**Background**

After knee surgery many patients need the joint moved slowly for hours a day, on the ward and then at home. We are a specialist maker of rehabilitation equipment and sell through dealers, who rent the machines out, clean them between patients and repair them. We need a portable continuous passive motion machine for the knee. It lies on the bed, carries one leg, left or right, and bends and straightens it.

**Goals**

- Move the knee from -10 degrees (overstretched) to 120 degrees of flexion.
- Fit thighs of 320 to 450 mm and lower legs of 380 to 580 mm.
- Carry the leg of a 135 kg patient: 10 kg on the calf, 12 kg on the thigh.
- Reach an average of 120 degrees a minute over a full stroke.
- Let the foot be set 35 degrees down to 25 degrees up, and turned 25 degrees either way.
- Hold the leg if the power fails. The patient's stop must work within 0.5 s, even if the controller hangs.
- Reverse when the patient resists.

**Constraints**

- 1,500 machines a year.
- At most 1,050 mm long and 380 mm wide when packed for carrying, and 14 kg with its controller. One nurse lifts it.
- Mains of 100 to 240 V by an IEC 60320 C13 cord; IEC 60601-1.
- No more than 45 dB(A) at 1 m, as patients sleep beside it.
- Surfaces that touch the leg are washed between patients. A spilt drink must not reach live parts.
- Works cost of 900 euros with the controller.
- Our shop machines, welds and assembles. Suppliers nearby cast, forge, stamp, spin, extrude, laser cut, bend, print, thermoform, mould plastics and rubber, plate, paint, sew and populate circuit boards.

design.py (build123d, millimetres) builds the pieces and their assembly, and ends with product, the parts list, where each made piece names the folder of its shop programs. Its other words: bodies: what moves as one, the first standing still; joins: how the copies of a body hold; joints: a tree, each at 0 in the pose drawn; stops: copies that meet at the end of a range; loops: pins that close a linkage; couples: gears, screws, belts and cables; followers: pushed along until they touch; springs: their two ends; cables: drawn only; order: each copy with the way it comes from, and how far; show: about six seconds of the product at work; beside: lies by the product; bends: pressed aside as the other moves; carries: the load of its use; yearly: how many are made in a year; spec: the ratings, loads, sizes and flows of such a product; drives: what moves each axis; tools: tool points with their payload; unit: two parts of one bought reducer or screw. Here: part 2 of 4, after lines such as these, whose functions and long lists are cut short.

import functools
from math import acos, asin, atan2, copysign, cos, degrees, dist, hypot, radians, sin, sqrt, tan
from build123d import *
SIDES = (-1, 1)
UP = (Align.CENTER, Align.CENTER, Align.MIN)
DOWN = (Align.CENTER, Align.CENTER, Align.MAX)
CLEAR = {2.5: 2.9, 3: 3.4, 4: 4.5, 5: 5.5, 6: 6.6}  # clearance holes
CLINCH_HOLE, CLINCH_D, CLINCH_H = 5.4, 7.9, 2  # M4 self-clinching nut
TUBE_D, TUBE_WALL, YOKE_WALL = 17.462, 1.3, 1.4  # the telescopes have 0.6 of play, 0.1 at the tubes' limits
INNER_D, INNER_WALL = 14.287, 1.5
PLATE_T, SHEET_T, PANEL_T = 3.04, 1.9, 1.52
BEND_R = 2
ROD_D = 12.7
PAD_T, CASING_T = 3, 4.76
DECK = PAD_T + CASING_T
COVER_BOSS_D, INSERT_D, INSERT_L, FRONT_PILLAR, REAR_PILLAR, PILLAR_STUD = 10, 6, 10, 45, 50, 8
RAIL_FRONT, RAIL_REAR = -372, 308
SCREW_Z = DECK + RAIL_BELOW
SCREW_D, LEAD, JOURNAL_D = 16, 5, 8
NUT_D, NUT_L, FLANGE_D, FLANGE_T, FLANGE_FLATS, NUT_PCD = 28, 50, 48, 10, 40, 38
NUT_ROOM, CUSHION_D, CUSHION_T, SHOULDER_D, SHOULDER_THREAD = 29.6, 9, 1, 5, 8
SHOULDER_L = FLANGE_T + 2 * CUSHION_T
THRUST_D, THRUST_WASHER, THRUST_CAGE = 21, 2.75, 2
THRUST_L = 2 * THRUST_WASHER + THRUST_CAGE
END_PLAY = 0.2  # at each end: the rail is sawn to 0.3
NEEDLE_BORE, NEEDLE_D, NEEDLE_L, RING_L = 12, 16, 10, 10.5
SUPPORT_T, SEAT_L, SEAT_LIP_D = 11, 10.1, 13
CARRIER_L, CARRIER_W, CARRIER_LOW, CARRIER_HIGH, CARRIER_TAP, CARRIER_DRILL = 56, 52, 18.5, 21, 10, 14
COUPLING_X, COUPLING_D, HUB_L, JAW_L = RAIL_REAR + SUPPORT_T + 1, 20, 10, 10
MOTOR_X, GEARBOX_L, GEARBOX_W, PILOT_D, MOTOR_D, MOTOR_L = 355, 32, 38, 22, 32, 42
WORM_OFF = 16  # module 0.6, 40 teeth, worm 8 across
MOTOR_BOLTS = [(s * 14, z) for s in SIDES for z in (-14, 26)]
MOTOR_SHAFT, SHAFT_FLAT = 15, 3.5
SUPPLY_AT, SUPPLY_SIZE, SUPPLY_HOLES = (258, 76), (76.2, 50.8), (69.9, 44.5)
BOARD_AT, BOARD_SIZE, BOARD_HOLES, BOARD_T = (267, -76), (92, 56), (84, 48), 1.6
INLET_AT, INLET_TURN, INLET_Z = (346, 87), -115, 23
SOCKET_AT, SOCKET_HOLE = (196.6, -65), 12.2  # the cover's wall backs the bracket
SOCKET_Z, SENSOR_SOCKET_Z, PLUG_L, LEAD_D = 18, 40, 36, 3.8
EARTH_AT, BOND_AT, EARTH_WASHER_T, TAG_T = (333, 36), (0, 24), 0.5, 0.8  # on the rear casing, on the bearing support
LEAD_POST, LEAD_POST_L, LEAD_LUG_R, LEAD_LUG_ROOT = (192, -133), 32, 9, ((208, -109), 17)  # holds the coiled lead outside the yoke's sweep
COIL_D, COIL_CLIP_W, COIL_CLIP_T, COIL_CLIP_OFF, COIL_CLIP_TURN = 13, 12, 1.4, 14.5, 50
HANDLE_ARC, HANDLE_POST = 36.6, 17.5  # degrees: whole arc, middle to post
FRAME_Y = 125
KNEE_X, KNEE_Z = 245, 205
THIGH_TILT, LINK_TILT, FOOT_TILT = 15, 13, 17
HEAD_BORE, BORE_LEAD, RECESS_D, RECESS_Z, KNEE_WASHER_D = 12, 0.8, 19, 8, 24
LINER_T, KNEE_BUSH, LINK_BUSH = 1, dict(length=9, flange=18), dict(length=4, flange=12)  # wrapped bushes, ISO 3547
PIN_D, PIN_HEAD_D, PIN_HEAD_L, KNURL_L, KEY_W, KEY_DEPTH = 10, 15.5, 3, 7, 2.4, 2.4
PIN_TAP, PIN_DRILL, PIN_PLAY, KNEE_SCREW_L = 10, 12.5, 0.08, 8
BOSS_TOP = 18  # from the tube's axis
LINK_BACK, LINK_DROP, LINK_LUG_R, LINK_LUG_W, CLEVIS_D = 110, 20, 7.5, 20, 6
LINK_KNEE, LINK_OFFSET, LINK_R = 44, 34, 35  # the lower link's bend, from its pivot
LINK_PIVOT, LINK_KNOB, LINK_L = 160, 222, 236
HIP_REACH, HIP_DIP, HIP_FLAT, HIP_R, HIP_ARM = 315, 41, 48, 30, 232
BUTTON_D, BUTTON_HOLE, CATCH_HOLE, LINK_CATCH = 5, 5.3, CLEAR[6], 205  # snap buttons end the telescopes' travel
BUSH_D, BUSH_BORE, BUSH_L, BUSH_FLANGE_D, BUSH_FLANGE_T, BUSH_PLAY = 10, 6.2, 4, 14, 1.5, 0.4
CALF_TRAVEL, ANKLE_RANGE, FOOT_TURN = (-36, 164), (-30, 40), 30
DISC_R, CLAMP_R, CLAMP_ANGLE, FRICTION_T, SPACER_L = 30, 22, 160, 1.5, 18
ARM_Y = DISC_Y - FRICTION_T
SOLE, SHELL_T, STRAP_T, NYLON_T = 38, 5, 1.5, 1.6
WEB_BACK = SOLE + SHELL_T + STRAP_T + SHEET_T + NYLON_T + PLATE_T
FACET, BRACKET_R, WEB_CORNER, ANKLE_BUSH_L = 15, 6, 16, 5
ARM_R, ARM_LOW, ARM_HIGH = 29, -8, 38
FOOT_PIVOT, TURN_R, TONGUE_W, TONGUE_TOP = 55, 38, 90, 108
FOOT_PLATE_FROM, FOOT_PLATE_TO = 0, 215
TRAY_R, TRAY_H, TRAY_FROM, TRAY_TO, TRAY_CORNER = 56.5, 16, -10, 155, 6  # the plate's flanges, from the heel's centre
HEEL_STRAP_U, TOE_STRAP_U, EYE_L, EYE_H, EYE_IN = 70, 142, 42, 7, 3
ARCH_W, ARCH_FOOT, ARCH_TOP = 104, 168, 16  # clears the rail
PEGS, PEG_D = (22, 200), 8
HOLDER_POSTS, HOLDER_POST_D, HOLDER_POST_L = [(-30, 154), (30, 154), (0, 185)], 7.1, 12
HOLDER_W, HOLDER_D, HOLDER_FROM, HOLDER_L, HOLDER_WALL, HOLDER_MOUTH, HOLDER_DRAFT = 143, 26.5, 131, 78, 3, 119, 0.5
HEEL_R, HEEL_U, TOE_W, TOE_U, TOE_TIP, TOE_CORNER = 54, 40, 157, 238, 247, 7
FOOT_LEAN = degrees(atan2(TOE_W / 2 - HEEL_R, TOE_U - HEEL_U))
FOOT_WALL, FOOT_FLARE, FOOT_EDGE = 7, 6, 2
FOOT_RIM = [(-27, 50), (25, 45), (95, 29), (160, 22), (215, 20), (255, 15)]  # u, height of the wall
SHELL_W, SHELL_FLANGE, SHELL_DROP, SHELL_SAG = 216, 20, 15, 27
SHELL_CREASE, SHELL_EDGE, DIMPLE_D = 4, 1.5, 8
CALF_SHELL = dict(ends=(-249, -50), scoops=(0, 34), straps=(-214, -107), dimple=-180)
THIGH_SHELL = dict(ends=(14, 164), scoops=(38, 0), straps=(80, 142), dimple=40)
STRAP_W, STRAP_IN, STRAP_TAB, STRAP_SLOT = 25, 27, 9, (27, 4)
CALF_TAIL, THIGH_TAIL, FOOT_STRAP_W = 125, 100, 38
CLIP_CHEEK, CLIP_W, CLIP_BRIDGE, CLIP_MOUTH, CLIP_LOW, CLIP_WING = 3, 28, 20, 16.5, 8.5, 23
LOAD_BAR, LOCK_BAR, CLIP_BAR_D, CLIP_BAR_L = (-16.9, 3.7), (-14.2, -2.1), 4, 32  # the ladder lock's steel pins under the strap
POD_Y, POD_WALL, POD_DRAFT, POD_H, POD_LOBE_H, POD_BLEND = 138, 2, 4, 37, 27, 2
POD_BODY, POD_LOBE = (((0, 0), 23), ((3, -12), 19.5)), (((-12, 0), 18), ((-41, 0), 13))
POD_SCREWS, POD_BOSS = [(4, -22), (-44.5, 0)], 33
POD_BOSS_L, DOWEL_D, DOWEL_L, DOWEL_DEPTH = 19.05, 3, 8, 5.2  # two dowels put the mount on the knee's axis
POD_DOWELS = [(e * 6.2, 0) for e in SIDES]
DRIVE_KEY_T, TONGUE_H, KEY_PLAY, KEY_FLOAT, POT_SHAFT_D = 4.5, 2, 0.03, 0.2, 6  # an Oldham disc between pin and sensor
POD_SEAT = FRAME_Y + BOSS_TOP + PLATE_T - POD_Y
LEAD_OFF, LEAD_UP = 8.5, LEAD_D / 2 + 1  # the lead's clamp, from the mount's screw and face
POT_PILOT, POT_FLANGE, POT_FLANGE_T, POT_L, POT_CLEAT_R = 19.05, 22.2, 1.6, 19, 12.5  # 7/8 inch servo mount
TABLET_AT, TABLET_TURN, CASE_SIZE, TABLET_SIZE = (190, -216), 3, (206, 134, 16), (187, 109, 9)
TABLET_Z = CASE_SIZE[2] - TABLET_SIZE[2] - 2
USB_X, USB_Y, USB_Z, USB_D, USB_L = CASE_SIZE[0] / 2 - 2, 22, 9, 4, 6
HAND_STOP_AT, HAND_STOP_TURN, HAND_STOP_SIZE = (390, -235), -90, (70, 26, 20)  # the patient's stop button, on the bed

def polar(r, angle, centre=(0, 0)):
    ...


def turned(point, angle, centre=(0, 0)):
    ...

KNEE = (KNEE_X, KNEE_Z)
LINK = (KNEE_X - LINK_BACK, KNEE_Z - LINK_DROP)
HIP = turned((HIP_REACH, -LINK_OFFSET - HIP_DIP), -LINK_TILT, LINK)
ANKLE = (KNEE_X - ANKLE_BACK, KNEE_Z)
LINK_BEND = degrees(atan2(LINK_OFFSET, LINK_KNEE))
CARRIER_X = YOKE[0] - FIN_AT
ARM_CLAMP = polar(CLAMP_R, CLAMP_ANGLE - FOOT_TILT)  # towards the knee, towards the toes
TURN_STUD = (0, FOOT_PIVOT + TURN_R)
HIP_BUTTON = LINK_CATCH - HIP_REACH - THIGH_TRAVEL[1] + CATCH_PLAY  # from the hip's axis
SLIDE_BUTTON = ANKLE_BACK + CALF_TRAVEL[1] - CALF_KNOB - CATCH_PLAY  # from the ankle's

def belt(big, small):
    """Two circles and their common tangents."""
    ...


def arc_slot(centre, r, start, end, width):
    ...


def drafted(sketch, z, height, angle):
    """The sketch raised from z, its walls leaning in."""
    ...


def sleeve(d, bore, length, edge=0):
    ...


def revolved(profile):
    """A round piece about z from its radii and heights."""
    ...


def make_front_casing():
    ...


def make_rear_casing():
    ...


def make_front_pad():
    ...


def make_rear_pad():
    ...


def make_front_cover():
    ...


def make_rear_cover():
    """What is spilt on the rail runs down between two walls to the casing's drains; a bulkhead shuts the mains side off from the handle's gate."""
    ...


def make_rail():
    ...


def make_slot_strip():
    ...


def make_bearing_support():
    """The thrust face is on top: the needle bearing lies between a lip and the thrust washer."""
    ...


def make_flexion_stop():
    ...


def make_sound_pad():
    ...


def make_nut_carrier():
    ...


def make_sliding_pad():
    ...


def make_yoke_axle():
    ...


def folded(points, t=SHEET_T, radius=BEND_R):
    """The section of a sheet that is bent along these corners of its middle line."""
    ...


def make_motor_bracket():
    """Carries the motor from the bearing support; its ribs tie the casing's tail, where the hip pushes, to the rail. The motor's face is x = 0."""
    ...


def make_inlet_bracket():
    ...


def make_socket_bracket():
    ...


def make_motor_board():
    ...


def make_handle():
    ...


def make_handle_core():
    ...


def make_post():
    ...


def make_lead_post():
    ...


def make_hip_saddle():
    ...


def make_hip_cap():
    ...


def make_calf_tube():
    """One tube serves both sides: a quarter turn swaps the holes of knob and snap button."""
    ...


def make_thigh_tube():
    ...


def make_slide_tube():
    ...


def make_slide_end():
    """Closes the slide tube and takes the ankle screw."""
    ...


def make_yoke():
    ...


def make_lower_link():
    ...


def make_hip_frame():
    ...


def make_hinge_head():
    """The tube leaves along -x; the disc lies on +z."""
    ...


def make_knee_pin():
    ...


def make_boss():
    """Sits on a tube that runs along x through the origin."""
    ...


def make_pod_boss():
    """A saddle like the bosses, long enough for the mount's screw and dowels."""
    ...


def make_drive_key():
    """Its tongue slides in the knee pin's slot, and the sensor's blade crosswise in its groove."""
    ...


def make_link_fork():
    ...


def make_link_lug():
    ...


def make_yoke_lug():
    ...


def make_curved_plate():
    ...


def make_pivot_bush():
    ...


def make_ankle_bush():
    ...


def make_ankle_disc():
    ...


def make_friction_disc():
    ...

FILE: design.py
def make_clamp_spacer():
    return sleeve(ROD_D, CLEAR[6], SPACER_L, 0.4)


ARM_MIDDLE, ARM_SETBACK = ARM_Y - PLATE_T / 2, (BRACKET_R + PLATE_T / 2) * tan(radians(22.5))
WEB_HALF, ARM_ROOT = ARM_MIDDLE - FACET - ARM_SETBACK, FACET + PLATE_T / 2 + ARM_SETBACK - WEB_BACK  # where the bends begin and end


def web_outline():
    """The bracket's web arches over the rail and rises behind the foot plate."""
    half = [(ARCH_W / 2, ARCH_TOP), (ARCH_FOOT / 2, ARM_LOW), (WEB_HALF, ARM_LOW), (WEB_HALF, ARM_HIGH), (ARCH_FOOT / 2, ARM_HIGH), (TONGUE_W / 2, TONGUE_TOP)]
    with BuildSketch() as web:
        Polygon(*half, *[(-x, u) for x, u in reversed(half)], align=None)
        fillet([v for v in web.vertices() if abs(v.X) < WEB_HALF - 1], WEB_CORNER)
        add(arc_slot((0, FOOT_PIVOT), TURN_R, 90 - FOOT_TURN, 90 + FOOT_TURN, 6.4), mode=Mode.SUBTRACT)
        with Locations((0, FOOT_PIVOT)):
            Circle(3.15, mode=Mode.SUBTRACT)
    return web.sketch


def arm_outline():
    """About the ankle axis: x towards the toes, y towards the knee."""
    root = [(ARM_LOW, ARM_ROOT), (ARM_HIGH, ARM_ROOT)]
    low, high = (polar(ARM_R, degrees(atan2(y, x) + s * acos(ARM_R / hypot(x, y)))) for s, (x, y) in zip(SIDES, root))
    with BuildSketch() as arm:
        Circle(ARM_R)
        Polygon((0, 0), low, *root, high, align=None)
    return arm.sketch


def make_foot_bracket():
    """The web's back is z = 0; the arms rise to the ankle axis."""
    half = [(ARM_MIDDLE - FACET, PLATE_T / 2), (ARM_MIDDLE, FACET + PLATE_T / 2), (ARM_MIDDLE, WEB_BACK + DISC_R)]
    with BuildPart() as bracket:
        with BuildSketch(Plane.XZ):
            add(folded([(-x, z) for x, z in reversed(half)] + half, PLATE_T, BRACKET_R))
        extrude(amount=TONGUE_TOP, both=True)
        with BuildSketch(Plane.YZ.shift_origin((0, 0, WEB_BACK))):
            add(arm_outline())
            with Locations((ARM_LOW, ARM_ROOT)):
                Rectangle(ARM_HIGH - ARM_LOW, WEB_BACK, align=(Align.MIN, Align.MAX))
            Circle(BUSH_D / 2, mode=Mode.SUBTRACT)
            with Locations((ARM_CLAMP[1], ARM_CLAMP[0])):
                Circle(3, mode=Mode.SUBTRACT)
        extrude(amount=2 * ARM_Y, both=True, mode=Mode.INTERSECT)
        Box(2 * WEB_HALF, 2 * TONGUE_TOP, 4 * PLATE_T, mode=Mode.SUBTRACT)
        with BuildSketch():
            add(web_outline())
        extrude(amount=PLATE_T)
    return bracket.part


def on_tray(out, along, s=1):
    """A point by its distances from the heel's centre, across and along the foot's side s."""
    x, u = turned((out, along), -FOOT_LEAN, (0, HEEL_U))
    return (s * x, u)


TRAY_BEND = TRAY_R - BEND_R
EYES = [(u - on_tray(TRAY_R, 0)[1]) / cos(radians(FOOT_LEAN)) for u in (HEEL_STRAP_U, TOE_STRAP_U)]
PLATE_HOLES = {(0, FOOT_PIVOT): 6, TURN_STUD: 6, **{(0, u): PEG_D for u in PEGS}, **{p: HOLDER_POST_D for p in HOLDER_POSTS}}


def sole_outline():
    top = (FOOT_PLATE_TO - on_tray(TRAY_BEND, 0)[1]) / cos(radians(FOOT_LEAN))
    with BuildSketch() as sole:
        with BuildLine():
            heel = ThreePointArc(on_tray(TRAY_BEND, TRAY_FROM, -1), (0, FOOT_PLATE_FROM), on_tray(TRAY_BEND, TRAY_FROM))
            Polyline(heel @ 1, on_tray(TRAY_BEND, top), on_tray(TRAY_BEND, top, -1), heel @ 0)
        make_face()
        fillet(sole.vertices().group_by(Axis.Y)[-1], 20)
    return sole.sketch


def make_foot_plate():
    """A tray; the straps pass under the shell and out through eyes in its flanges."""
    with BuildPart() as flange:
        with BuildSketch(Plane.XZ.offset(-TRAY_FROM)):
            add(folded([(TRAY_BEND - EYE_IN, SHEET_T / 2), (TRAY_R + SHEET_T / 2, SHEET_T / 2), (TRAY_R + SHEET_T / 2, TRAY_H)]))
        extrude(amount=TRAY_TO - TRAY_FROM, dir=(0, 1, 0))
        fillet(flange.edges().filter_by(Axis.X).group_by(Axis.Z)[-1], TRAY_CORNER)
    with BuildPart() as eyes:
        with Locations([(TRAY_R, along) for along in EYES]):
            Box(2 * (BEND_R + EYE_IN), EYE_L, 2 * EYE_H)
    side = Pos(0, HEEL_U) * Rot(0, 0, -FOOT_LEAN)
    with BuildPart() as plate:
        with BuildSketch():
            add(sole_outline())
            for place, d in PLATE_HOLES.items():
                with Locations(place):
                    Circle(d / 2, mode=Mode.SUBTRACT)
        extrude(amount=SHEET_T, dir=(0, 0, 1))
        for feature, mode in ((side * flange.part, Mode.ADD), (side * eyes.part, Mode.SUBTRACT)):
            add([feature, feature.mirror(Plane.YZ)], mode=mode)
    return plate.part


def foot_body(inset=0):
    """The foot shell filled to above its rim, or the room in it."""
    with BuildPart() as body:
        with BuildSketch(Plane.XY.offset(SHELL_T if inset else 0)) as sole:
            with BuildLine():
                heel = ThreePointArc(polar(HEEL_R, 180 + FOOT_LEAN, (0, HEEL_U)), (0, HEEL_U - HEEL_R), polar(HEEL_R, -FOOT_LEAN, (0, HEEL_U)))
                reach = (TOE_U - (heel @ 1).Y) / cos(radians(FOOT_LEAN))
                side = PolarLine(heel @ 1, reach, 90 - FOOT_LEAN)
                toe = ThreePointArc(side @ 1, (0, TOE_TIP), (-(side @ 1).X, TOE_U))
                Line(toe @ 1, heel @ 0)
            make_face()
            if inset:
                offset(amount=-inset + SHELL_T * tan(radians(FOOT_FLARE)))
            fillet(sole.vertices().group_by(Axis.Y)[-1], TOE_CORNER - inset / 2)
        with BuildSketch(Plane.XY.offset(75)):
            add(sole.sketch_local)
            offset(amount=(75 - (SHELL_T if inset else 0)) * tan(radians(FOOT_FLARE)))
        loft(ruled=True)
        fillet(body.faces().sort_by(Axis.Z)[0].edges(), 3 if inset else 6)
    return body.part


def foot_rim(reach=150):
    """All that lies above the foot shell's rim."""
    with BuildPart() as above:
        with BuildSketch(Plane.YZ):
            with BuildLine():
                Spline(*FOOT_RIM)
                Polyline(FOOT_RIM[-1], (400, FOOT_RIM[-1][1]), (400, 200), (-100, 200), (-100, FOOT_RIM[0][1]), FOOT_RIM[0])
            make_face()
        extrude(amount=reach, both=True)
    return above.part


PEG_CATCH = -STRAP_T - SHEET_T - 0.2
PEG = [(0, 1), (6, 1), (6, -STRAP_T), (PEG_D / 2 - 0.05, -STRAP_T), (PEG_D / 2 - 0.05, PEG_CATCH), (PEG_D / 2 + 0.4, PEG_CATCH), (PEG_D / 2 - 0.5, PEG_CATCH - 1), (0, PEG_CATCH - 1)]


@functools.cache
def make_foot_shell():
    with BuildPart() as shell:
        add(foot_body())
        add(foot_body(FOOT_WALL), mode=Mode.SUBTRACT)
        add(foot_rim(), mode=Mode.SUBTRACT)
        fillet(shell.edges(Select.NEW).filter_by(lambda e: e in shell.faces().filter_by(GeomType.EXTRUSION).edges()), FOOT_EDGE)
        with Locations([(0, u) for u in PEGS]):
            add(revolved(PEG))
    return shell.part


def holder_body(inset=0):
    with BuildPart() as body:
        with BuildSketch():
            RectangleRounded(HOLDER_W - 2 * inset, HOLDER_D - 2 * inset, 6 - inset)
        extrude(amount=HOLDER_L - inset, taper=HOLDER_DRAFT)
        fillet(body.faces().sort_by(Axis.Z)[-1].edges(), 4.5 - inset)
    return body.part


HOLDER_HOLES = [(x, HOLDER_FROM + HOLDER_L - u) for x, u in HOLDER_POSTS]


def moulded_holder():
    with BuildPart() as holder:
        add(holder_body())
        add(holder_body(HOLDER_WALL), mode=Mode.SUBTRACT)
        with BuildSketch(Plane.XZ) as window:
            Polygon((-HOLDER_MOUTH / 2, -1), (HOLDER_MOUTH / 2, -1), (HOLDER_MOUTH / 2 - 3, HOLDER_L - 14), (3 - HOLDER_MOUTH / 2, HOLDER_L - 14), align=None)
            fillet(window.vertices().group_by(Axis.Y)[-1], 6)
        extrude(amount=HOLDER_D, mode=Mode.SUBTRACT)
    return holder.part


def make_holder():
    """Takes the tablet in its case, on end. Its mouth is z = 0, its back towards +y."""
    with BuildPart() as holder:
        add(moulded_holder())
        with BuildSketch(Plane.XZ):
            with Locations(HOLDER_HOLES):
                Circle(CLEAR[4] / 2)
        extrude(amount=-HOLDER_D, mode=Mode.SUBTRACT)
    return holder.part


# ---------------------------------------------------------------- leg shells, straps and pod

def shell_bed(drop, reach=400):
    """All that lies under the shell's upper (drop 0) or lower face."""
    edge, top = SHELL_W / 2 - SHELL_FLANGE, -SHELL_DROP - drop
    with BuildPart() as bed:
        with BuildSketch(Plane.YZ) as section:
            with BuildLine():
                ThreePointArc((-edge - drop / 4, top), (0, top - SHELL_SAG), (edge + drop / 4, top))
                Polyline((edge + drop / 4, top), (200, top), (200, -120), (-200, -120), (-200, top), (-edge - drop / 4, top))
            make_face()
            fillet([v for v in section.vertices() if abs(v.X) < 150], SHELL_CREASE)
        extrude(amount=reach, both=True)
    return bed.part


def leg_shell(ends, scoops, straps, dimple):
    half, horn, low = SHELL_W / 2, SHELL_W / 2 - SHELL_FLANGE, SHELL_DROP + SHELL_SAG + SHELL_T + 2
    with BuildPart() as shell:
        with BuildSketch(mode=Mode.PRIVATE) as plan:
            with BuildLine():
                for x, scoop in zip(ends, (scoops[0], -scoops[1])):
                    if scoop:
                        ThreePointArc((x, -horn), (x + scoop, 0), (x, horn))
                        for s in SIDES:
                            Line((x, s * horn), (x, s * half))
                    else:
                        Line((x, -half), (x, half))
                for s in SIDES:
                    Line((ends[0], s * half), (ends[1], s * half))
            make_face()
            fillet(plan.vertices(), 5)
        add(drafted(plan.sketch, -low, low, 1.5))
        add(shell_bed(0), mode=Mode.INTERSECT)
        top, wall = (shell.faces().filter_by(lambda f: lo < f.normal_at().Z < hi).edges() for lo, hi in ((0.5, 2), (-0.5, 0.5)))
        fillet([edge for edge in top if edge in wall], SHELL_EDGE)
        add(shell_bed(SHELL_T), mode=Mode.SUBTRACT)
        with BuildSketch(Plane.XY.offset(-SHELL_DROP - SHELL_T - 1)):
            with Locations([(x, s * (FRAME_Y - STRAP_IN)) for x in straps for s in SIDES]):
                RectangleRounded(*STRAP_SLOT, 1)
        extrude(amount=SHELL_T + 2, taper=-1.5, mode=Mode.SUBTRACT)
        with Locations((dimple, half - SHELL_FLANGE / 2, -SHELL_DROP)):
            Cylinder(DIMPLE_D / 2, 1.2, mode=Mode.SUBTRACT)
    return shell.part


def make_calf_shell():
    return leg_shell(**CALF_SHELL)


def make_thigh_shell():
    return leg_shell(**THIGH_SHELL)


STRAP_START = (STRAP_TAB - STRAP_IN, -SHELL_DROP - SHELL_T - STRAP_T / 2)
STRAP_BEND, STRAP_WRAP = 1.5 * STRAP_T, (TUBE_D + STRAP_T) / 2 + 0.02


def strap_run(tail):
    """Straights, turns and radii of a hanging strap: sewn under the shell, up through its slot, round the load bar and back round the lock bar, then over the tube.
    The loaded strand wraps the lock bar outside the returning one, and so nips it in step with the load."""
    inner, outer = (CLIP_BAR_D + STRAP_T) / 2, (CLIP_BAR_D + 3 * STRAP_T) / 2 + 0.05
    wraps = [((STRAP_BEND - STRAP_IN, z), -STRAP_BEND) for z in (STRAP_START[1] + STRAP_BEND, 1 - SHELL_DROP)]
    wraps += [(LOCK_BAR, outer), (LOAD_BAR, inner), (LOCK_BAR, -inner), (LOAD_BAR, -outer), ((0, 0), -STRAP_WRAP)]
    lengths, ways = [STRAP_TAB - STRAP_BEND], [180]
    for (a, ra), (b, rb) in zip(wraps, wraps[1:]):
        lengths.append(sqrt(dist(a, b) ** 2 - (rb - ra) ** 2))
        ways.append(degrees(atan2(b[1] - a[1], b[0] - a[0]) - asin((rb - ra) / dist(a, b))))
    ways.append(-66 if tail == "calf" else 0)
    head = [(length, (leave - come) % copysign(360, r), abs(r)) for length, come, leave, (_, r) in zip(lengths, ways, ways[1:], wraps)]
    return head + ([(CALF_TAIL, 0, 0)] if tail == "calf" else [(10, 25, 4), (7, -105, 9), (THIGH_TAIL, 0, 0)])


def hanging_strap(tail):
    with BuildPart() as strap:
        with BuildSketch(Plane.YZ):
            with BuildLine():
                at, way = STRAP_START, 180
                for length, turn, radius in strap_run(tail):
                    at = PolarLine(at, length, way) @ 1
                    if turn:
                        at = JernArc(at, polar(1, way), radius, turn) @ 1
                    way += turn
            trace(line_width=STRAP_T)
        extrude(amount=STRAP_W / 2, both=True)
    return strap.part


def make_calf_strap():
    return hanging_strap("calf")


def make_thigh_strap():
    return hanging_strap("thigh")


CLIP_ROOF = TUBE_D / 2 + STRAP_T - 0.3  # keeps the strap's tail on the tube
CLIP_GAP = STRAP_W / 2 + 0.5


def clip_jaw():
    """The opening in each cheek: the tube's seat and its lead-in."""
    throat = -sqrt(TUBE_D ** 2 - CLIP_MOUTH ** 2) / 2
    with BuildSketch() as jaw:
        Circle(TUBE_D / 2)
        Polygon((-CLIP_MOUTH / 2, throat), (-CLIP_MOUTH / 2 - 1.5, -CLIP_LOW), (CLIP_MOUTH / 2 + 1.5, -CLIP_LOW), (CLIP_MOUTH / 2, throat), align=None)
    return jaw.sketch


def clip_wedge(half, narrow, wide):
    """So wide at the height narrow, and drafted from there."""
    lean = abs(wide - narrow) * tan(radians(1))
    with BuildPart() as wedge:
        with BuildSketch(Plane.XZ):
            Polygon((-half - lean, wide), (half + lean, wide), (half, narrow), (-half, narrow), align=None)
        extrude(amount=2 * CLIP_W, both=True)
    return wedge.part


def clip_hollow():
    return clip_wedge(CLIP_GAP, CLIP_ROOF, -CLIP_LOW)


def clip_eyes():
    with BuildSketch() as eyes:
        with Locations(LOAD_BAR, LOCK_BAR):
            Circle(CLIP_BAR_D / 2)
    return eyes.sketch


def make_strap_clip():
    top = CLIP_ROOF + CLIP_CHEEK
    with BuildPart() as clip:
        with BuildSketch(Plane.YZ) as cheek:
            Polygon((-CLIP_WING, -CLIP_LOW), (CLIP_W / 2, -CLIP_LOW), (CLIP_W / 2 - 0.5, 6), (CLIP_BRIDGE / 2 + 0.5, top), (-CLIP_BRIDGE / 2 - 0.5, top), (0.5 - CLIP_WING, 8), align=None)
            fillet([v for v in cheek.vertices() if -CLIP_LOW < round(v.Y, 2) < CLIP_ROOF], 6)
            add([clip_jaw(), clip_eyes()], mode=Mode.SUBTRACT)
        extrude(amount=CLIP_W, both=True)
        add(clip_wedge(CLIP_GAP + CLIP_CHEEK, top, -CLIP_LOW), mode=Mode.INTERSECT)
        add(clip_hollow(), mode=Mode.SUBTRACT)
        add(clip_wedge(CLIP_GAP, CLIP_ROOF, top), mode=Mode.SUBTRACT)
        with BuildSketch(Plane.YZ):
            with Locations((0, CLIP_ROOF)):
                Rectangle(CLIP_BRIDGE, CLIP_CHEEK, align=(Align.CENTER, Align.MIN))
        extrude(amount=CLIP_GAP + 1, both=True)
    return clip.part


POT_CLEATS = [polar(POT_CLEAT_R, a) for a in (90, 210, 330)]
MOUNT_SEATS = {(0, 0): POT_PILOT + 0.05, **{(x - POD_BOSS, y): DOWEL_D + 0.03 for x, y in POD_DOWELS}}  # reamed


def make_sensor_mount():
    with BuildPart() as mount:
        with BuildSketch():
            add(belt(((0, 0), 17), (POD_SCREWS[0], 4.5)))
            add(belt(((-15, 0), 11), (POD_SCREWS[1], 5.5)))
            for places, d in (*[([p], d) for p, d in MOUNT_SEATS.items()], ([(-POD_BOSS, 0)], CLEAR[6]), (POD_SCREWS, 3), (POT_CLEATS, 2.5)):
                with Locations(places):
                    Circle(d / 2, mode=Mode.SUBTRACT)
        extrude(amount=PLATE_T, dir=(0, 0, 1))
    return mount.part


def pod_body(inset=0):
    lumps = []
    for circles, height, edge in ((POD_BODY, POD_H, 5), (POD_LOBE, POD_LOBE_H, 4)):
        with BuildPart() as lump:
            add(drafted(belt(*[(centre, r - inset) for centre, r in circles]), 0, height - inset, POD_DRAFT))
            fillet(lump.faces().sort_by(Axis.Z)[-1].edges(), edge - inset)
        lumps.append(lump.part)
    with BuildPart() as body:
        add(lumps)
        fillet([edge for edge in new_edges(*lumps, combined=body.part) if edge.center().Z > 0.1], POD_BLEND + inset)
    return body.part


POD_HEADS = (POD_H - 2, POD_LOBE_H - 2)


def pod_seats():
    """The room for the screws' heads."""
    return [Pos(at) * revolved([(0, seat), (3, seat), (3.1, seat + 3), (0, seat + 3)]) for at, seat in zip(POD_SCREWS, POD_HEADS)]


def make_pod_cover():
    with BuildPart() as pod:
        add(pod_body())
        add(pod_body(POD_WALL), mode=Mode.SUBTRACT)
        for at, seat in zip(POD_SCREWS, POD_HEADS):
            with Locations((*at, 0)):
                add(revolved([(0, POD_SEAT), (3.1, POD_SEAT), (3.4, seat - 2), (4.4, seat - 1.5), (4.4, seat + 0.5), (0, seat + 0.5)]))
                Cone(2, CLEAR[3] / 2, seat, align=UP, mode=Mode.SUBTRACT)
        add(pod_seats(), mode=Mode.SUBTRACT)
        with BuildSketch(Plane.XZ):  # the lead leaves downwards
            with Locations((LEAD_OFF - POD_BOSS, 0)):
                Polygon((-3, -1), (3, -1), (2.5, 13.5), (-2.5, 13.5), align=None)
        extrude(amount=20, mode=Mode.SUBTRACT)
    return pod.part


# ---------------------------------------------------------------- bought parts

BUTTON = {3: (5.7, 1.65, 2), 4: (7.6, 2.2, 2.5), 5: (9.5, 2.75, 3), 6: (10.5, 3.3, 4)}  # head, height, key
CAP = {4: (7, 4, 3), 5: (8.5, 5, 4)}


def shank(d, length):
    return [(d / 2, 0), (d / 2, 0.1 * d - length), (0.4 * d, -length), (0, -length)]


def socket_screw(profile, top, key, depth):
    with BuildPart() as screw:
        add(revolved(profile))
        with BuildSketch(Plane.XY.offset(top)):
            RegularPolygon(key / 2, 6, major_radius=False)
        extrude(amount=-depth, mode=Mode.SUBTRACT)
    return screw.part


def make_button_screw(d, length):
    head, high, key = BUTTON[d]
    return socket_screw([(0, high), (0.21 * head, high), (0.36 * head, 0.72 * high), (0.45 * head, 0.4 * high), (head / 2, 0.15 * high), (head / 2, 0), *shank(d, length)], high, key, 0.6 * high)


def make_cap_screw(d, length):
    head, high, key = CAP[d]
    return socket_screw([(0, high), (0.45 * head, high), (head / 2, 0.9 * high), (head / 2, 0), *shank(d, length)], high, key, 0.55 * high)


def make_pan_screw(length):
    """M3, cross recessed."""
    with BuildPart() as screw:
        add(revolved([(0, 2.4), (1.6, 2.4), (2.4, 1.8), (2.8, 1), (2.8, 0), *shank(3, length)]))
        for plane in (Plane.XZ, Plane.YZ):
            with BuildSketch(plane):
                Polygon((-0.5, 0.7), (0.5, 0.7), (1.5, 2.4), (-1.5, 2.4), align=None)
            extrude(amount=0.35, both=True, mode=Mode.SUBTRACT)
    return screw.part


def make_set_screw():
    return socket_screw([(0, 0), *shank(4, 6)], 0, 2, 2.3)


def make_shoulder_screw():
    """The shoulder seats on z = 0."""
    top = SHOULDER_L + 4
    return socket_screw([(0, top), (4.1, top), (4.5, top - 0.4), (4.5, SHOULDER_L), (SHOULDER_D / 2, SHOULDER_L), (SHOULDER_D / 2, 0), *shank(4, SHOULDER_THREAD)], top, 2.5, 2)


def make_knee_screw():
    return socket_screw([(0, 2), (6.5, 2), (7.5, 1.2), (7.5, 0), *shank(6, KNEE_SCREW_L)], 2, 4, 2.4)


def make_lined_bush(bore, length, flange):
    """The flange seats on z = 0."""
    r, outside = bore / 2, bore / 2 + LINER_T
    return revolved([(r, LINER_T - length), (outside - 0.2, LINER_T - length), (outside, LINER_T + 0.6 - length), (outside, 0), (flange / 2, 0), (flange / 2, LINER_T), (r + 0.5, LINER_T), (r, LINER_T - 0.5)])


def make_pin(d, length):
    with BuildPart() as pin:
        Cylinder(d / 2, length, align=UP)
        chamfer(pin.edges().filter_by(GeomType.CIRCLE), 0.1 * d)
    return pin.part


LEAF_W, LEAF_T, LEAF_L, LEAF_FLAT, LEAF_LOOP, BUTTON_L = 5.5, 0.5, 27, 4.5, 2.4, 5.5
LEAF_SEAT = sqrt((INNER_D - 2 * INNER_WALL) ** 2 - LEAF_W ** 2) / 2  # the leaf's edges bear on the bore
BUTTON_TOP = TUBE_D / 2 - TUBE_WALL - 0.1
BUTTON_LIFT = LEAF_SEAT + BUTTON_L - BUTTON_TOP

def make_snap_button():
    """In a tube along x, pointing towards +z and held down by the outer tube."""
    with BuildPart() as button:
        with Locations((0, 0, BUTTON_TOP)):
            Cylinder(BUTTON_D / 2, BUTTON_L, align=DOWN)
        fillet(button.edges().sort_by(Axis.Z)[-1], 1.5)
    return button.part


def make_button_spring():
    low, high = LEAF_T / 2 - LEAF_SEAT, BUTTON_TOP - BUTTON_L - LEAF_T / 2
    with BuildPart() as spring:
        with BuildSketch(Plane.XZ):
            add(folded([(LEAF_FLAT, high), (-LEAF_FLAT, high), (-LEAF_L, LEAF_LOOP), (-LEAF_L, -LEAF_LOOP), (-LEAF_FLAT, low), (LEAF_FLAT, low)], LEAF_T, 1.5))
        extrude(amount=LEAF_W / 2, both=True)
    return spring.part


def make_cleat_screw():
    return revolved([(0, 2.1), (1.45, 2.1), (2.5, 0.9), (2.5, 0), *shank(2.5, 5)])


def make_lock_nut():
    with BuildPart() as nut:
        with BuildSketch():
            RegularPolygon(5, 6, major_radius=False)
        extrude(amount=5.2)
        Cylinder(4.5, 7, align=UP)
        Cylinder(3, 7, align=UP, mode=Mode.SUBTRACT)
    return nut.part


def make_clinch_nut():
    return revolved([(2, -0.9), (CLINCH_HOLE / 2, -0.9), (CLINCH_HOLE / 2, 0), (CLINCH_D / 2, 0), (CLINCH_D / 2, CLINCH_H), (2, CLINCH_H)])


def make_stud(d, length):
    return revolved([(0, 0), (d / 2, 0), (d / 2, length - 0.6), (d / 2 - 0.6, length), (0, length)])


def make_insert():
    return revolved([(2.5, 0), (INSERT_D / 2, 0), (INSERT_D / 2, -INSERT_L), (2.5, -INSERT_L)])


def make_pillar(length):
    with BuildPart() as pillar:
        with BuildSketch():
            RegularPolygon(4, 6, major_radius=False)
        extrude(amount=length)
        with Locations((0, 0, length)):
            add(make_stud(5, PILLAR_STUD))
        Cylinder(2.5, INSERT_L, align=UP, mode=Mode.SUBTRACT)
    return pillar.part


def make_e_clip(groove, d):
    with BuildPart() as clip:
        with BuildSketch():
            Circle(d / 2)
            Circle(groove / 2, mode=Mode.SUBTRACT)
            Rectangle(d, 0.85 * groove, align=(Align.MIN, Align.CENTER), mode=Mode.SUBTRACT)
        extrude(amount=0.7)
    return clip.part


CLEVIS_GRIP = TUBE_D + 0.2


def make_clevis_pin():
    r = CLEVIS_D / 2 - 0.03
    return revolved([(0, 2), (4, 2), (4.5, 1.5), (4.5, 0), (r, 0), (r, -CLEVIS_GRIP), (2.5, -CLEVIS_GRIP), (2.5, -CLEVIS_GRIP - 0.75), (r, -CLEVIS_GRIP - 0.75), (r, -19.5), (r - 0.5, -20), (0, -20)])


def make_slot_nut():
    with BuildPart() as nut:
        with BuildSketch(Plane.YZ) as section:
            Rectangle(10, 5, align=(Align.CENTER, Align.MIN))
            fillet(section.vertices().group_by(Axis.Y)[-1], 4)
        extrude(amount=8, both=True)
        Cylinder(2.5, 10, mode=Mode.SUBTRACT)
    return nut.part


def make_knob(stud):
    """Seven lobes; with no stud it has an M6 bush."""
    with BuildPart() as knob:
        with Locations((0, 0, 4)):
            Cylinder(15.5, 10, align=UP)
        fillet(knob.edges().filter_by(GeomType.CIRCLE), 2)
        with PolarLocations(22, 7):
            Cylinder(8.5, 40, mode=Mode.SUBTRACT)
        Cylinder(7, 5, align=UP)
        if stud:
            add(revolved([(0, 0), *shank(6, stud)]))
        else:
            Cylinder(3, 12, align=UP, mode=Mode.SUBTRACT)
    return knob.part


def ribbed(bore, pitch, count):
    """A plug's shank, its ribs as they lie in the bore."""
    r = bore / 2 + 0.02
    return [(r - 0.4, 0)] + [p for k in range(count) for p in ((r - 0.4, -pitch * (k + 0.2)), (r, -pitch * (k + 0.2)), (r, -pitch * (k + 0.7)), (r - 0.4, -pitch * (k + 1)))]


def make_hinge_cap():
    return revolved([(0, 1.6), (7, 1.4), (10.5, 0.8), (11, 0), *ribbed(RECESS_D, 1.2, 2), (8, -2.4), (8, 0), (0, 0)])


def make_tube_plug(d, wall, ribs):
    core = d / 2 - wall - 2
    return revolved([(0, 3), (0.3 * d, 2.8), (d / 2, 1.6), (d / 2, 0), *ribbed(d - 2 * wall, 2.5, ribs), (core, -2.5 * ribs), (core, 0), (0, 0)])


SCREW_ENDS = (RAIL_FRONT + THRUST_L + END_PLAY, RAIL_REAR - THRUST_L - END_PLAY)


def make_ball_screw():
    """Along x, with its ends machined to order."""
    groove = RAIL_FRONT - SUPPORT_T
    r = JOURNAL_D / 2 - 0.01
    with BuildPart() as screw:
        with BuildSketch():
            Polygon((groove - 3, 0), (groove - 3, r - 0.5), (groove - 2.5, r), (groove - 0.85, r), (groove - 0.85, 3), (groove - 0.1, 3), (groove - 0.1, r), (SCREW_ENDS[0], r), (SCREW_ENDS[0], SCREW_D / 2),
                    (SCREW_ENDS[1], SCREW_D / 2), (SCREW_ENDS[1], r), (COUPLING_X + HUB_L - 0.5, r), (COUPLING_X + HUB_L, r - 0.5), (COUPLING_X + HUB_L, 0), align=None)
        revolve(axis=Axis.X)
        with Locations((COUPLING_X + HUB_L, 0, SHAFT_FLAT)):
            Box(2 * HUB_L - 2, JOURNAL_D, 2, align=UP, mode=Mode.SUBTRACT)
    return screw.part


def make_ball_nut():
    """The flange seats on x = 0."""
    with BuildPart() as nut:
        with BuildSketch(Plane.YZ):
            Circle(FLANGE_D / 2)
            Rectangle(FLANGE_D, FLANGE_FLATS, mode=Mode.INTERSECT)
            with Locations([polar(s * NUT_PCD / 2, a) for s in SIDES for a in (-45, 0, 45)]):  # DIN 69051, form B
                Circle(CLEAR[5] / 2, mode=Mode.SUBTRACT)
        extrude(amount=-FLANGE_T)
        with BuildSketch(Plane.YZ):
            Circle(NUT_D / 2 - 0.015)
        extrude(amount=NUT_L - FLANGE_T)
        Cylinder(SCREW_D / 2 + 0.03, 3 * NUT_L, rotation=(0, 90, 0), mode=Mode.SUBTRACT)
    return nut.part


def make_coupling_hub():
    with BuildPart() as hub:
        Cylinder(COUPLING_D / 2, HUB_L + JAW_L - 1, align=UP)
        with BuildSketch(Plane.XY.offset(HUB_L)):
            Circle(COUPLING_D)
            Rectangle(COUPLING_D + 1, 5, mode=Mode.SUBTRACT)
            Circle(5)
        extrude(amount=JAW_L, mode=Mode.SUBTRACT)
        Cylinder(JOURNAL_D / 2, HUB_L, align=UP, mode=Mode.SUBTRACT)
        with Locations(Plane.YZ):
            with Locations((0, HUB_L / 2)):
                Cylinder(2, COUPLING_D, align=UP, mode=Mode.SUBTRACT)
    return hub.part


def make_coupling_spider():
    with BuildPart() as spider:
        with BuildSketch():
            Circle(COUPLING_D / 2)
            Rectangle(COUPLING_D + 1, 5, mode=Mode.SUBTRACT)
            Rectangle(5, COUPLING_D + 1, mode=Mode.SUBTRACT)
            Circle(5)
        extrude(amount=JAW_L)
    return spider.part


def make_gear_motor():
    """The mounting face is x = 0; motor and worm lie across the machine, above the wheel."""
    with BuildPart() as motor:
        with BuildSketch(Plane.YZ):
            with Locations((0, -GEARBOX_W / 2)):
                RectangleRounded(GEARBOX_W, GEARBOX_W / 2 + WORM_OFF + MOTOR_D / 2, 2, align=(Align.CENTER, Align.MIN))
            with Locations(MOTOR_BOLTS):
                Circle(CLEAR[4] / 2, mode=Mode.SUBTRACT)
        extrude(amount=GEARBOX_L)
        with BuildSketch(Plane.YZ):
            Circle(PILOT_D / 2)
        extrude(amount=-SHEET_T)
        chamfer(motor.faces().sort_by(Axis.X)[0].edges(), 0.4)
        with BuildSketch(Plane.XZ.offset(GEARBOX_W / 2 - 2)):
            with Locations((GEARBOX_L / 2, WORM_OFF)):
                Circle(MOTOR_D / 2 - 0.2)
        extrude(amount=MOTOR_L + 2)
        chamfer(motor.faces().sort_by(Axis.Y)[0].edges(), 1.5)
        Cylinder(JOURNAL_D / 2 + 0.02, 2 * (GEARBOX_L - 3), rotation=(0, 90, 0), mode=Mode.SUBTRACT)
    return motor.part


def make_motor_shaft():
    with BuildPart() as shaft:
        with BuildSketch(Plane.YZ.offset(-MOTOR_SHAFT)):
            Circle(JOURNAL_D / 2 - 0.01)
        extrude(amount=MOTOR_SHAFT + GEARBOX_L - 3.1)
        with Locations((-MOTOR_SHAFT, -SHAFT_FLAT - 1, 0)):
            Box(2 * HUB_L, 2, JOURNAL_D, mode=Mode.SUBTRACT)
    return shaft.part


def make_power_supply():
    with BuildPart() as supply:
        with BuildSketch():
            Rectangle(*SUPPLY_SIZE)
            with GridLocations(*SUPPLY_HOLES, 2, 2):
                Circle(1.6, mode=Mode.SUBTRACT)
        extrude(amount=BOARD_T)
        for at, size in (((-4, 0), (24, 26, 23)), ((22, 10), (12, 14, 16)), ((-34, 0), (6, 12, 9)), ((34, 0), (6, 12, 9)), ((-4, -20), (30, 3, 20))):  # transformer, choke, plugs, heat sink
            with Locations((*at, BOARD_T)):
                Box(*size, align=UP)
        for at, d, high in (((20, -9), 16, 22), ((-23, 9), 10, 16), ((-23, -5), 10, 16)):  # capacitors
            with Locations((*at, BOARD_T)):
                Cylinder(d / 2, high, align=UP)
    return supply.part


# Mains inlet with switch and fuse drawer, to its data sheet
IEC_W = 31  # overall width
IEC_H = 51.5  # overall height
IEC_CORE = 31  # width of the flange without its screw lugs
IEC_T = 3  # flange thickness
IEC_CUT_W = 27.5  # cut-out width
IEC_CUT_H = 47.5  # cut-out height
IEC_CUT_R = 2  # largest corner radius of the cut-out
IEC_SCREWS = []  # screws from the middle, along x; none if it snaps in
IEC_SCREW = 3.4  # screw hole, countersunk for M3
IEC_CLIPS = [-1, 1]  # sides with a snap, -1 and 1; none if it is screwed
IEC_PANEL = 1.5  # panel thickness (snap-in: exact, screwed: the most)
IEC_INLET_Y = -13.5  # middle of the inlet from the middle of the cut-out
IEC_FUSE_Y = [0.3]  # middle of the fuse drawer; none without a fuse
IEC_SWITCH_Y = 14  # middle of the switch
IEC_TILT = 9  # the rocker's tilt to either side
IEC_BEHIND = 24  # depth of the body behind the panel's outside
IEC_TAB = 4.8  # tab width, 0.8 thick
IEC_TAB_L = 8  # tab length


def make_iec_inlet():
    floor = IEC_T - 16.5  # the pins stand on it
    with BuildPart() as inlet:
        with BuildSketch():
            RectangleRounded(IEC_CORE, IEC_H, 2)
            for x in IEC_SCREWS:
                with Locations((x, 0)):
                    Circle(IEC_W / 2 - abs(x))
            make_hull()
        extrude(amount=IEC_T)
        with BuildSketch():
            RectangleRounded(IEC_CUT_W - 0.4, IEC_CUT_H - 0.4, IEC_CUT_R + 0.3)
        extrude(amount=-IEC_BEHIND)
        with BuildSketch(Plane.XY.offset(IEC_T)):
            with Locations((0, IEC_INLET_Y)):
                Polygon((-12.3, -8.3), (12.3, -8.3), (12.3, 3.3), (7.3, 8.3), (-7.3, 8.3), (-12.3, 3.3), align=None)
        extrude(amount=-16.5, mode=Mode.SUBTRACT)
        with Locations((-7, IEC_INLET_Y - 2, floor - 0.5), (7, IEC_INLET_Y - 2, floor - 0.5), (0, IEC_INLET_Y + 2, floor - 0.5)):
            Box(2, 4, 15.5, align=(Align.CENTER, Align.CENTER, Align.MIN))
        with Locations((-7, IEC_INLET_Y - 2, -IEC_BEHIND), (7, IEC_INLET_Y - 2, -IEC_BEHIND), (0, IEC_INLET_Y + 2, -IEC_BEHIND), *[(x, IEC_SWITCH_Y + y, -IEC_BEHIND) for x in (-4, 4) for y in (-3.5, 3.5)]):
            Box(0.8, IEC_TAB, 2 * IEC_TAB_L)
        with Locations((0, IEC_SWITCH_Y, IEC_T)):
            Box(19.2, 13, 18, mode=Mode.SUBTRACT)  # the rocker's well
        for x in IEC_SCREWS:
            with Locations((x, 0, IEC_T)):
                CounterSinkHole(IEC_SCREW / 2, 3.2)
        for side in IEC_CLIPS:  # snaps that spring out behind the panel
            with BuildSketch(Plane.XZ):
                Polygon((side * (IEC_CUT_W / 2 - 0.5), -IEC_PANEL - 0.1), (side * (IEC_CUT_W / 2 + 1), -IEC_PANEL - 0.1), (side * (IEC_CUT_W / 2 - 0.5), -IEC_PANEL - 7), align=None)
            extrude(amount=4, both=True)
        for y in IEC_FUSE_Y:
            with BuildSketch(Plane.XY.offset(IEC_T)):
                with Locations((0, y)):
                    Rectangle(24, 8)
                    Rectangle(23, 7, mode=Mode.SUBTRACT)
                with Locations((0, y - 3)):
                    Rectangle(7, 2)  # notch to pull the drawer out
            extrude(amount=-1.5, mode=Mode.SUBTRACT)
    return inlet.part


def make_iec_rocker():
    with BuildPart() as rocker:
        with BuildSketch(Plane.XZ):
            Polygon((-8.8, 3.2), (0, 1.8), (8.8, 3.2), (8.2, -3), (-8.2, -3), align=None)
        extrude(amount=6.3, both=True)
    return rocker.part.moved(Location((0, IEC_SWITCH_Y, IEC_T - 1), (0, -IEC_TILT, 0)))


def make_panel_socket(pins):
    with BuildPart() as socket:
        add(revolved([(0, -6.5), (6, -6.5), (6, -2), (7.5, -2), (7.5, 0), (6, 0), (6, 9.5), (4.8, 9.5), (4.8, 1), (0, 1)]))
        with Locations([(*p, -6.5) for p in pins]):
            Cylinder(0.4, 3.5, align=DOWN)
    return socket.part


def make_socket_nut():
    with BuildPart() as nut:
        with BuildSketch():
            RegularPolygon(7, 6, major_radius=False)
            Circle(6, mode=Mode.SUBTRACT)
        extrude(amount=2)
    return nut.part


def make_cable_plug():
    return revolved([(0, 1), (4.75, 1), (4.75, 9.6), (6, 9.6), (6, 5), (7.5, 5), (7.5, 14), (5.5, 15), (5.5, 28), (3, PLUG_L), (0, PLUG_L)])


def make_lead_clip():
    with BuildPart() as clip:
        with BuildSketch():
            Circle(5.5)
            Rectangle(LEAD_OFF, 8, align=(Align.MIN, Align.CENTER))
            Circle(3.2, mode=Mode.SUBTRACT)
        extrude(amount=1)
        with BuildSketch(Plane.XZ):
            with Locations((LEAD_OFF, LEAD_UP)):
                Circle(LEAD_UP - 0.1)
                Circle(LEAD_D / 2 - 0.1, mode=Mode.SUBTRACT)
        extrude(amount=4, both=True)
    return clip.part


COIL_CLIP_H, COIL_UP = 2 * COIL_CLIP_T, COIL_D / 2 + COIL_CLIP_T


def make_coil_clip():
    """Screwed shut; its screw is on the origin."""
    with BuildPart() as clip:
        with BuildSketch():
            Circle(COIL_CLIP_W / 2)
            Rectangle(COIL_CLIP_OFF, COIL_CLIP_W, align=(Align.MAX, Align.CENTER))
            Circle(5.3 / 2, mode=Mode.SUBTRACT)
        extrude(amount=COIL_CLIP_H)
        with Locations(Pos(-COIL_CLIP_OFF, 0, COIL_UP) * Rot(90, 0, 0)):
            Cylinder(COIL_UP, COIL_CLIP_W)
            Cylinder(COIL_D / 2, COIL_CLIP_W, mode=Mode.SUBTRACT)
    return clip.part


def make_earth_tag():
    with BuildPart() as tag:
        with BuildSketch():
            Circle(4)
            Rectangle(12, 4, align=(Align.MIN, Align.CENTER))
            Circle(2.15, mode=Mode.SUBTRACT)
        extrude(amount=TAG_T)
        with Locations((13, 0, 2)):
            Cylinder(2, 8, rotation=(0, 90, 0))
    return tag.part


POT_TAGS = [(-5, y) for y in (-4.5, -1.5, 1.5, 4.5)]


def make_potentiometer():
    with BuildPart() as pot:
        add(revolved([(3.03, -1.6), (POT_PILOT / 2, -1.6), (POT_PILOT / 2, 0), (POT_FLANGE / 2, 0), (POT_FLANGE / 2, POT_FLANGE_T), (9.5, POT_FLANGE_T), (9.5, POT_L), (0, POT_L), (0, 8), (3.03, 8)]))
        with Locations([(*p, POT_L) for p in POT_TAGS]):
            Cylinder(0.7, 4, align=UP)
    return pot.part


DRIVE_KEY_Y = RECESS_Z + PIN_HEAD_L
POT_REACH = BOSS_TOP + PLATE_T - DRIVE_KEY_Y - DRIVE_KEY_T + KEY_DEPTH - KEY_FLOAT


def make_potentiometer_shaft():
    with BuildPart() as shaft:
        with Locations((0, 0, 7.9)):
            Cylinder(POT_SHAFT_D / 2, POT_REACH + 7.9, align=DOWN)
        with Locations([(s * (KEY_W - KEY_PLAY + POT_SHAFT_D) / 2, 0, -POT_REACH) for s in SIDES]):  # two flats leave the blade
            Box(POT_SHAFT_D, POT_SHAFT_D, KEY_DEPTH + 0.6, align=UP, mode=Mode.SUBTRACT)
    return shaft.part


def ribbon(rows):
    """A loose end of webbing through rows of middle point and the way its width lies."""
    start, finish = (1 if rows[0][0][0] > 0 else -1, 0, 0), (Vector(rows[-1][0]) - Vector(rows[-2][0])).normalized()
    with BuildPart() as end:
        with BuildLine(mode=Mode.PRIVATE):
            path, selvedge = (Spline(*[Vector(p) + Vector(way).normalized() * k * FOOT_STRAP_W / 2 for p, way in rows], tangents=[start, finish], tangent_scalars=(1, 1)) for k in (0, 1))
        with BuildSketch(Plane(rows[0][0], x_dir=(0, 1, 0), z_dir=start)):
            Rectangle(FOOT_STRAP_W, STRAP_T)
        sweep(path=path, binormal=selvedge)
    return end.part


def foot_strap(u, half, near, far):
    """Between shell and plate, and out through the plate's eyes."""
    with BuildPart() as strap:
        with Locations((0, u, 0)):
            Box(2 * half, FOOT_STRAP_W, STRAP_T, align=DOWN)
        for s, rows in zip(SIDES, (near, far)):
            add(ribbon([((s * half, u, -STRAP_T / 2), (0, 1, 0))] + rows))
    return strap.part


def make_toe_strap():
    near = [((-86, 141, 7), (0, 1, 0)), ((-98, 136, 25), (-0.1, 1, -0.1)), ((-132, 121, 38), (-0.3, 0.8, -0.5)), ((-170, 99, 43), (-0.3, 0.6, -0.7))]
    far = [((83, 142, 9), (0, 1, 0)), ((72, 140, 32), (0, 1, 0)), ((32, 118, 54), (-0.3, 1, 0.1)), ((-8, 92, 62), (-0.5, 1, 0.1)), ((-66, 52, 59), (-0.6, 1, 0))]
    return foot_strap(TOE_STRAP_U, 72, near, far)


def make_heel_strap():
    near = [((-77, 69, 9), (0, 1, 0)), ((-90, 67, 32), (0, 1, -0.3)), ((-125, 58, 52), (0, 0.6, -0.8)), ((-162, 42, 68), (0, 0.3, -1)), ((-176, 5, 78), (0, 0.2, -1))]
    far = [((78, 70, 8), (0, 1, 0)), ((93, 75, 34), (0, 1, 0)), ((104, 96, 72), (0, 1, -0.3)), ((108, 104, 105), (0, 1, 0)), ((112, 104, 142), (0, 1, 0))]
    return foot_strap(HEEL_STRAP_U, 62, near, far)


def make_tablet():
    with BuildPart() as tablet:
        with BuildSketch():
            RectangleRounded(*TABLET_SIZE[:2], 9)
        extrude(amount=TABLET_SIZE[2])
        with BuildSketch(Plane.XY.offset(TABLET_SIZE[2])):
            Rectangle(152, 95)  # screen
            with Locations((-85, 0)):
                SlotOverall(16, 5, rotation=90)  # home key
            with Locations((86, 0)):
                SlotOverall(14, 1.6, rotation=90)  # speaker
            with Locations((86, -18)):
                Circle(1.5)  # camera
        extrude(amount=-0.3, mode=Mode.SUBTRACT)
        with Locations((TABLET_SIZE[0] / 2, USB_Y, USB_Z - TABLET_Z)):  # USB port
            Cylinder(USB_D / 2, 2 * USB_L, rotation=(0, 90, 0), mode=Mode.SUBTRACT)
    return tablet.part


def make_bumper_case():
    with BuildPart() as case:
        with BuildSketch() as case_plan:
            RectangleRounded(CASE_SIZE[0] - 4, CASE_SIZE[1] - 4, 14)
            with GridLocations(CASE_SIZE[0] - 36, CASE_SIZE[1] - 36, 2, 2):
                RectangleRounded(36, 36, 16)
            fillet(case_plan.vertices().filter_by(lambda v: abs(abs(v.X) - CASE_SIZE[0] / 2 + 2) < 0.01 or abs(abs(v.Y) - CASE_SIZE[1] / 2 + 2) < 0.01), 8)
        extrude(amount=CASE_SIZE[2])
        fillet(case.faces().filter_by(Plane.XY).edges(), 3)
        with BuildSketch(Plane.XY.offset(TABLET_Z)):
            RectangleRounded(*TABLET_SIZE[:2], 9)
        extrude(amount=CASE_SIZE[2], mode=Mode.SUBTRACT)
        with Locations((USB_X, USB_Y, USB_Z)):
            Cylinder(USB_D / 2 + 0.5, 16, rotation=(0, 90, 0), mode=Mode.SUBTRACT)
    return case.part


def make_tablet_plug():
    with BuildPart() as plug:
        with BuildSketch(Plane.YZ):
            RectangleRounded(16, 9, 3)
        extrude(amount=11)
        with Locations((6, -8, 0)):
            Cone(3.5, 2, 16, rotation=(90, 0, 0), align=UP)
        Cylinder(USB_D / 2, USB_X - TABLET_SIZE[0] / 2 + USB_L - 0.5, rotation=(0, -90, 0), align=UP)
    return plug.part


def make_stop_button():
    """Held in the hand; the thumb's button is at +x, the cord leaves at -x."""
    with BuildPart() as stop:
        with BuildSketch():
            RectangleRounded(*HAND_STOP_SIZE[:2], 9)
        extrude(amount=HAND_STOP_SIZE[2])
        fillet(stop.faces().filter_by(Plane.XY).edges(), 3)
        with Locations((HAND_STOP_SIZE[0] / 2, 0, HAND_STOP_SIZE[2] / 2)):
            Cylinder(6, 8, rotation=(0, 90, 0))
    return stop.part


# ---------------------------------------------------------------- places

def facing(point, z, x=None):
    return Location(Plane(point, x_dir=x or ((1, 0, 0) if abs(z[0]) < 0.5 else (0, 1, 0)), z_dir=z))


def at(pivot, y=0):
    return (pivot[0], y, pivot[1])


def outward(pivot, s, y, x=None):
    """On a pivot, y from the middle on side s, z pointing away from the middle."""
    return facing(at(pivot, s * y), (0, s, 0), x)


def upright(pivot, y, tilt=0):
    """A flat piece in the plane of the leg; its thickness runs from y towards -y."""
    return facing(at(pivot, y), (0, -1, 0), at(polar(1, tilt)))


def plate_on(pivot, s, y, t, tilt=0):
    """The same, lying between y and y + t from the middle on side s."""
    return upright(pivot, y + t if s > 0 else -y, tilt)


def on_screw(x, way=1):
    return facing((x, 0, SCREW_Z), (way, 0, 0), (0, way, 0))


def from_below(x, y):
    return facing((x, y, PAD_T), (0, 0, -1))


CALF = Pos(at(KNEE))
THIGH = Pos(at(KNEE)) * Rot(0, THIGH_TILT, 0)
FOOT = facing(at(ANKLE), at(polar(1, FOOT_TILT)), (0, 1, 0))
WEB = FOOT * Pos(0, 0, -WEB_BACK)
FOOT_PLATE = WEB * Pos(0, 0, PLATE_T + NYLON_T)
FOOT_SHELL = FOOT * Pos(0, 0, -SOLE - SHELL_T)
FLIP = Rot(180, 0, 0)
HOLDER = FOOT_PLATE * Pos(0, HOLDER_FROM + HOLDER_L, SHEET_T - HOLDER_POST_L) * Rot(90 - HOLDER_DRAFT, 0, 0) * Pos(0, -HOLDER_D / 2)
HIP_FRAME = Pos(at(HIP)) * Rot(0, LINK_TILT, 0)
BUTTONS = [HIP_FRAME * facing((HIP_BUTTON, s * FRAME_Y, HIP_DIP), (0, 0, -1), (-1, 0, 0)) for s in SIDES] + [facing((ANKLE[0] + SLIDE_BUTTON, s * FRAME_Y, KNEE_Z), (0, -s, 0)) for s in SIDES]
NUT_FACE = on_screw(CARRIER_X - CARRIER_L / 2, -1)
EARTH_POINTS = [Pos(*EARTH_AT, DECK), on_screw(RAIL_REAR + SUPPORT_T) * Pos(BOND_AT)]
INLET = Pos(*INLET_AT, DECK) * Rot(0, 0, INLET_TURN)
INLET_FACE = INLET * facing((0, 0, INLET_Z), (-1, 0, 0), (0, 0, -1))
SOCKET = Pos(*SOCKET_AT, DECK)
CONTROLLER_PORT, SENSOR_PORT = (SOCKET * facing((PANEL_T, 0, z), (-1, 0, 0)) for z in (SOCKET_Z, SENSOR_SOCKET_Z))
TABLET = Pos(TABLET_AT) * Rot(0, 0, TABLET_TURN)
HAND_STOP = Pos(HAND_STOP_AT) * Rot(0, 0, HAND_STOP_TURN)
MOUNT = upright(KNEE, -FRAME_Y - BOSS_TOP)
POD = upright(KNEE, -POD_Y)
COIL_CLIP = Pos(*LEAD_POST, DECK + LEAD_POST_L) * Rot(0, 0, COIL_CLIP_TURN)
THIGH_WAY, LINK_WAY = at(polar(1, -THIGH_TILT)), at(polar(1, -LINK_TILT))
FORK_WAY = at(polar(-1, -LINK_TILT - LINK_BEND))
LINK_CLAMP = turned((LINK_KNOB, -LINK_OFFSET), -LINK_TILT, LINK)
ANKLE_CLAMP = polar(CLAMP_R, CLAMP_ANGLE, ANKLE)
CLAMP_STUD = 12
KNOB_Y = INNER_D / 2 + CLAMP_STUD
RAIL_ENDS = ((RAIL_FRONT, -1), (RAIL_REAR, 1))
CORE_WAYS = [(e * cos(radians(HANDLE_POST)), -s * sin(radians(HANDLE_POST)), 0) for e in SIDES for s in SIDES]
BUSH_SEAT = BUSH_L + BUSH_FLANGE_T
SIDE_TURN = {-1: Rot(0, 0, 180), 1: Rot(0, 0, 0)}
CALF_STRAPS, THIGH_STRAPS = ([frame * Pos(x, s * FRAME_Y) * SIDE_TURN[s] for s in SIDES for x in shell["straps"]] for frame, shell in ((CALF, CALF_SHELL), (THIGH, THIGH_SHELL)))

if __name__ == "__main__":
    front_casing, rear_casing, front_pad, rear_pad = make_front_casing(), make_rear_casing(), make_front_pad(), make_rear_pad()
    front_cover, rear_cover, rail, slot_strip = make_front_cover(), make_rear_cover(), make_rail(), make_slot_strip()
    bearing_support, flexion_stop, sound_pad = make_bearing_support(), make_flexion_stop(), make_sound_pad()
    nut_carrier, sliding_pad, yoke_axle = make_nut_carrier(), make_sliding_pad(), make_yoke_axle()
    motor_bracket, inlet_bracket, socket_bracket, motor_board = make_motor_bracket(), make_inlet_bracket(), make_socket_bracket(), make_motor_board()
    handle, handle_core, post, hip_saddle, hip_cap = make_handle(), make_handle_core(), make_post(), make_hip_saddle(), make_hip_cap()
    calf_tube, thigh_tube, slide_tube, yoke = make_calf_tube(), make_thigh_tube(), make_slide_tube(), make_yoke()
    lower_link, hip_frame, hinge_head, knee_pin = make_lower_link(), make_hip_frame(), make_hinge_head(), make_knee_pin()
    boss, link_fork, link_lug, yoke_lug = make_boss(), make_link_fork(), make_link_lug(), make_yoke_lug()
    curved_plate, pivot_bush, ankle_bush = make_curved_plate(), make_pivot_bush(), make_ankle_bush()
    slide_end, ankle_disc, friction_disc, clamp_spacer = make_slide_end(), make_ankle_disc(), make_friction_disc(), make_clamp_spacer()
    foot_bracket, foot_plate, foot_shell, holder = make_foot_bracket(), make_foot_plate(), make_foot_shell(), make_holder()
    calf_shell, thigh_shell, calf_strap, thigh_strap = make_calf_shell(), make_thigh_shell(), make_calf_strap(), make_thigh_strap()
    strap_clip, sensor_mount, pod_cover = make_strap_clip(), make_sensor_mount(), make_pod_cover()
    pod_boss, drive_key, lead_post = make_pod_boss(), make_drive_key(), make_lead_post()

    ball_screw, ball_nut, gear_motor, motor_shaft = make_ball_screw(), make_ball_nut(), make_gear_motor(), make_motor_shaft()
    coupling_hub, coupling_spider = make_coupling_hub(), make_coupling_spider()
    needle_bearing, inner_ring = sleeve(NEEDLE_D, NEEDLE_BORE + 0.04, NEEDLE_L), sleeve(NEEDLE_BORE, JOURNAL_D, RING_L, 0.3)
    thrust_washer, thrust_cage = sleeve(THRUST_D, JOURNAL_D + 0.1, THRUST_WASHER), sleeve(THRUST_D, JOURNAL_D + 0.1, THRUST_CAGE)
    power_supply, mains_inlet, mains_rocker, earth_tag = make_power_supply(), make_iec_inlet(), make_iec_rocker(), make_earth_tag()
    lead_clip, earth_washer, socket_nut, cable_plug = make_lead_clip(), sleeve(8, 4.3, EARTH_WASHER_T), make_socket_nut(), make_cable_plug()
    controller_socket, sensor_socket = make_panel_socket([(0, 0)] + [polar(2.7, 60 * k) for k in range(6)]), make_panel_socket([polar(2.7, 90 * k) for k in range(4)])
    potentiometer, potentiometer_shaft, mount_dowel, coil_clip = make_potentiometer(), make_potentiometer_shaft(), make_pin(DOWEL_D, DOWEL_L), make_coil_clip()
    tablet, bumper_case, tablet_plug, stop_button = make_tablet(), make_bumper_case(), make_tablet_plug(), make_stop_button()
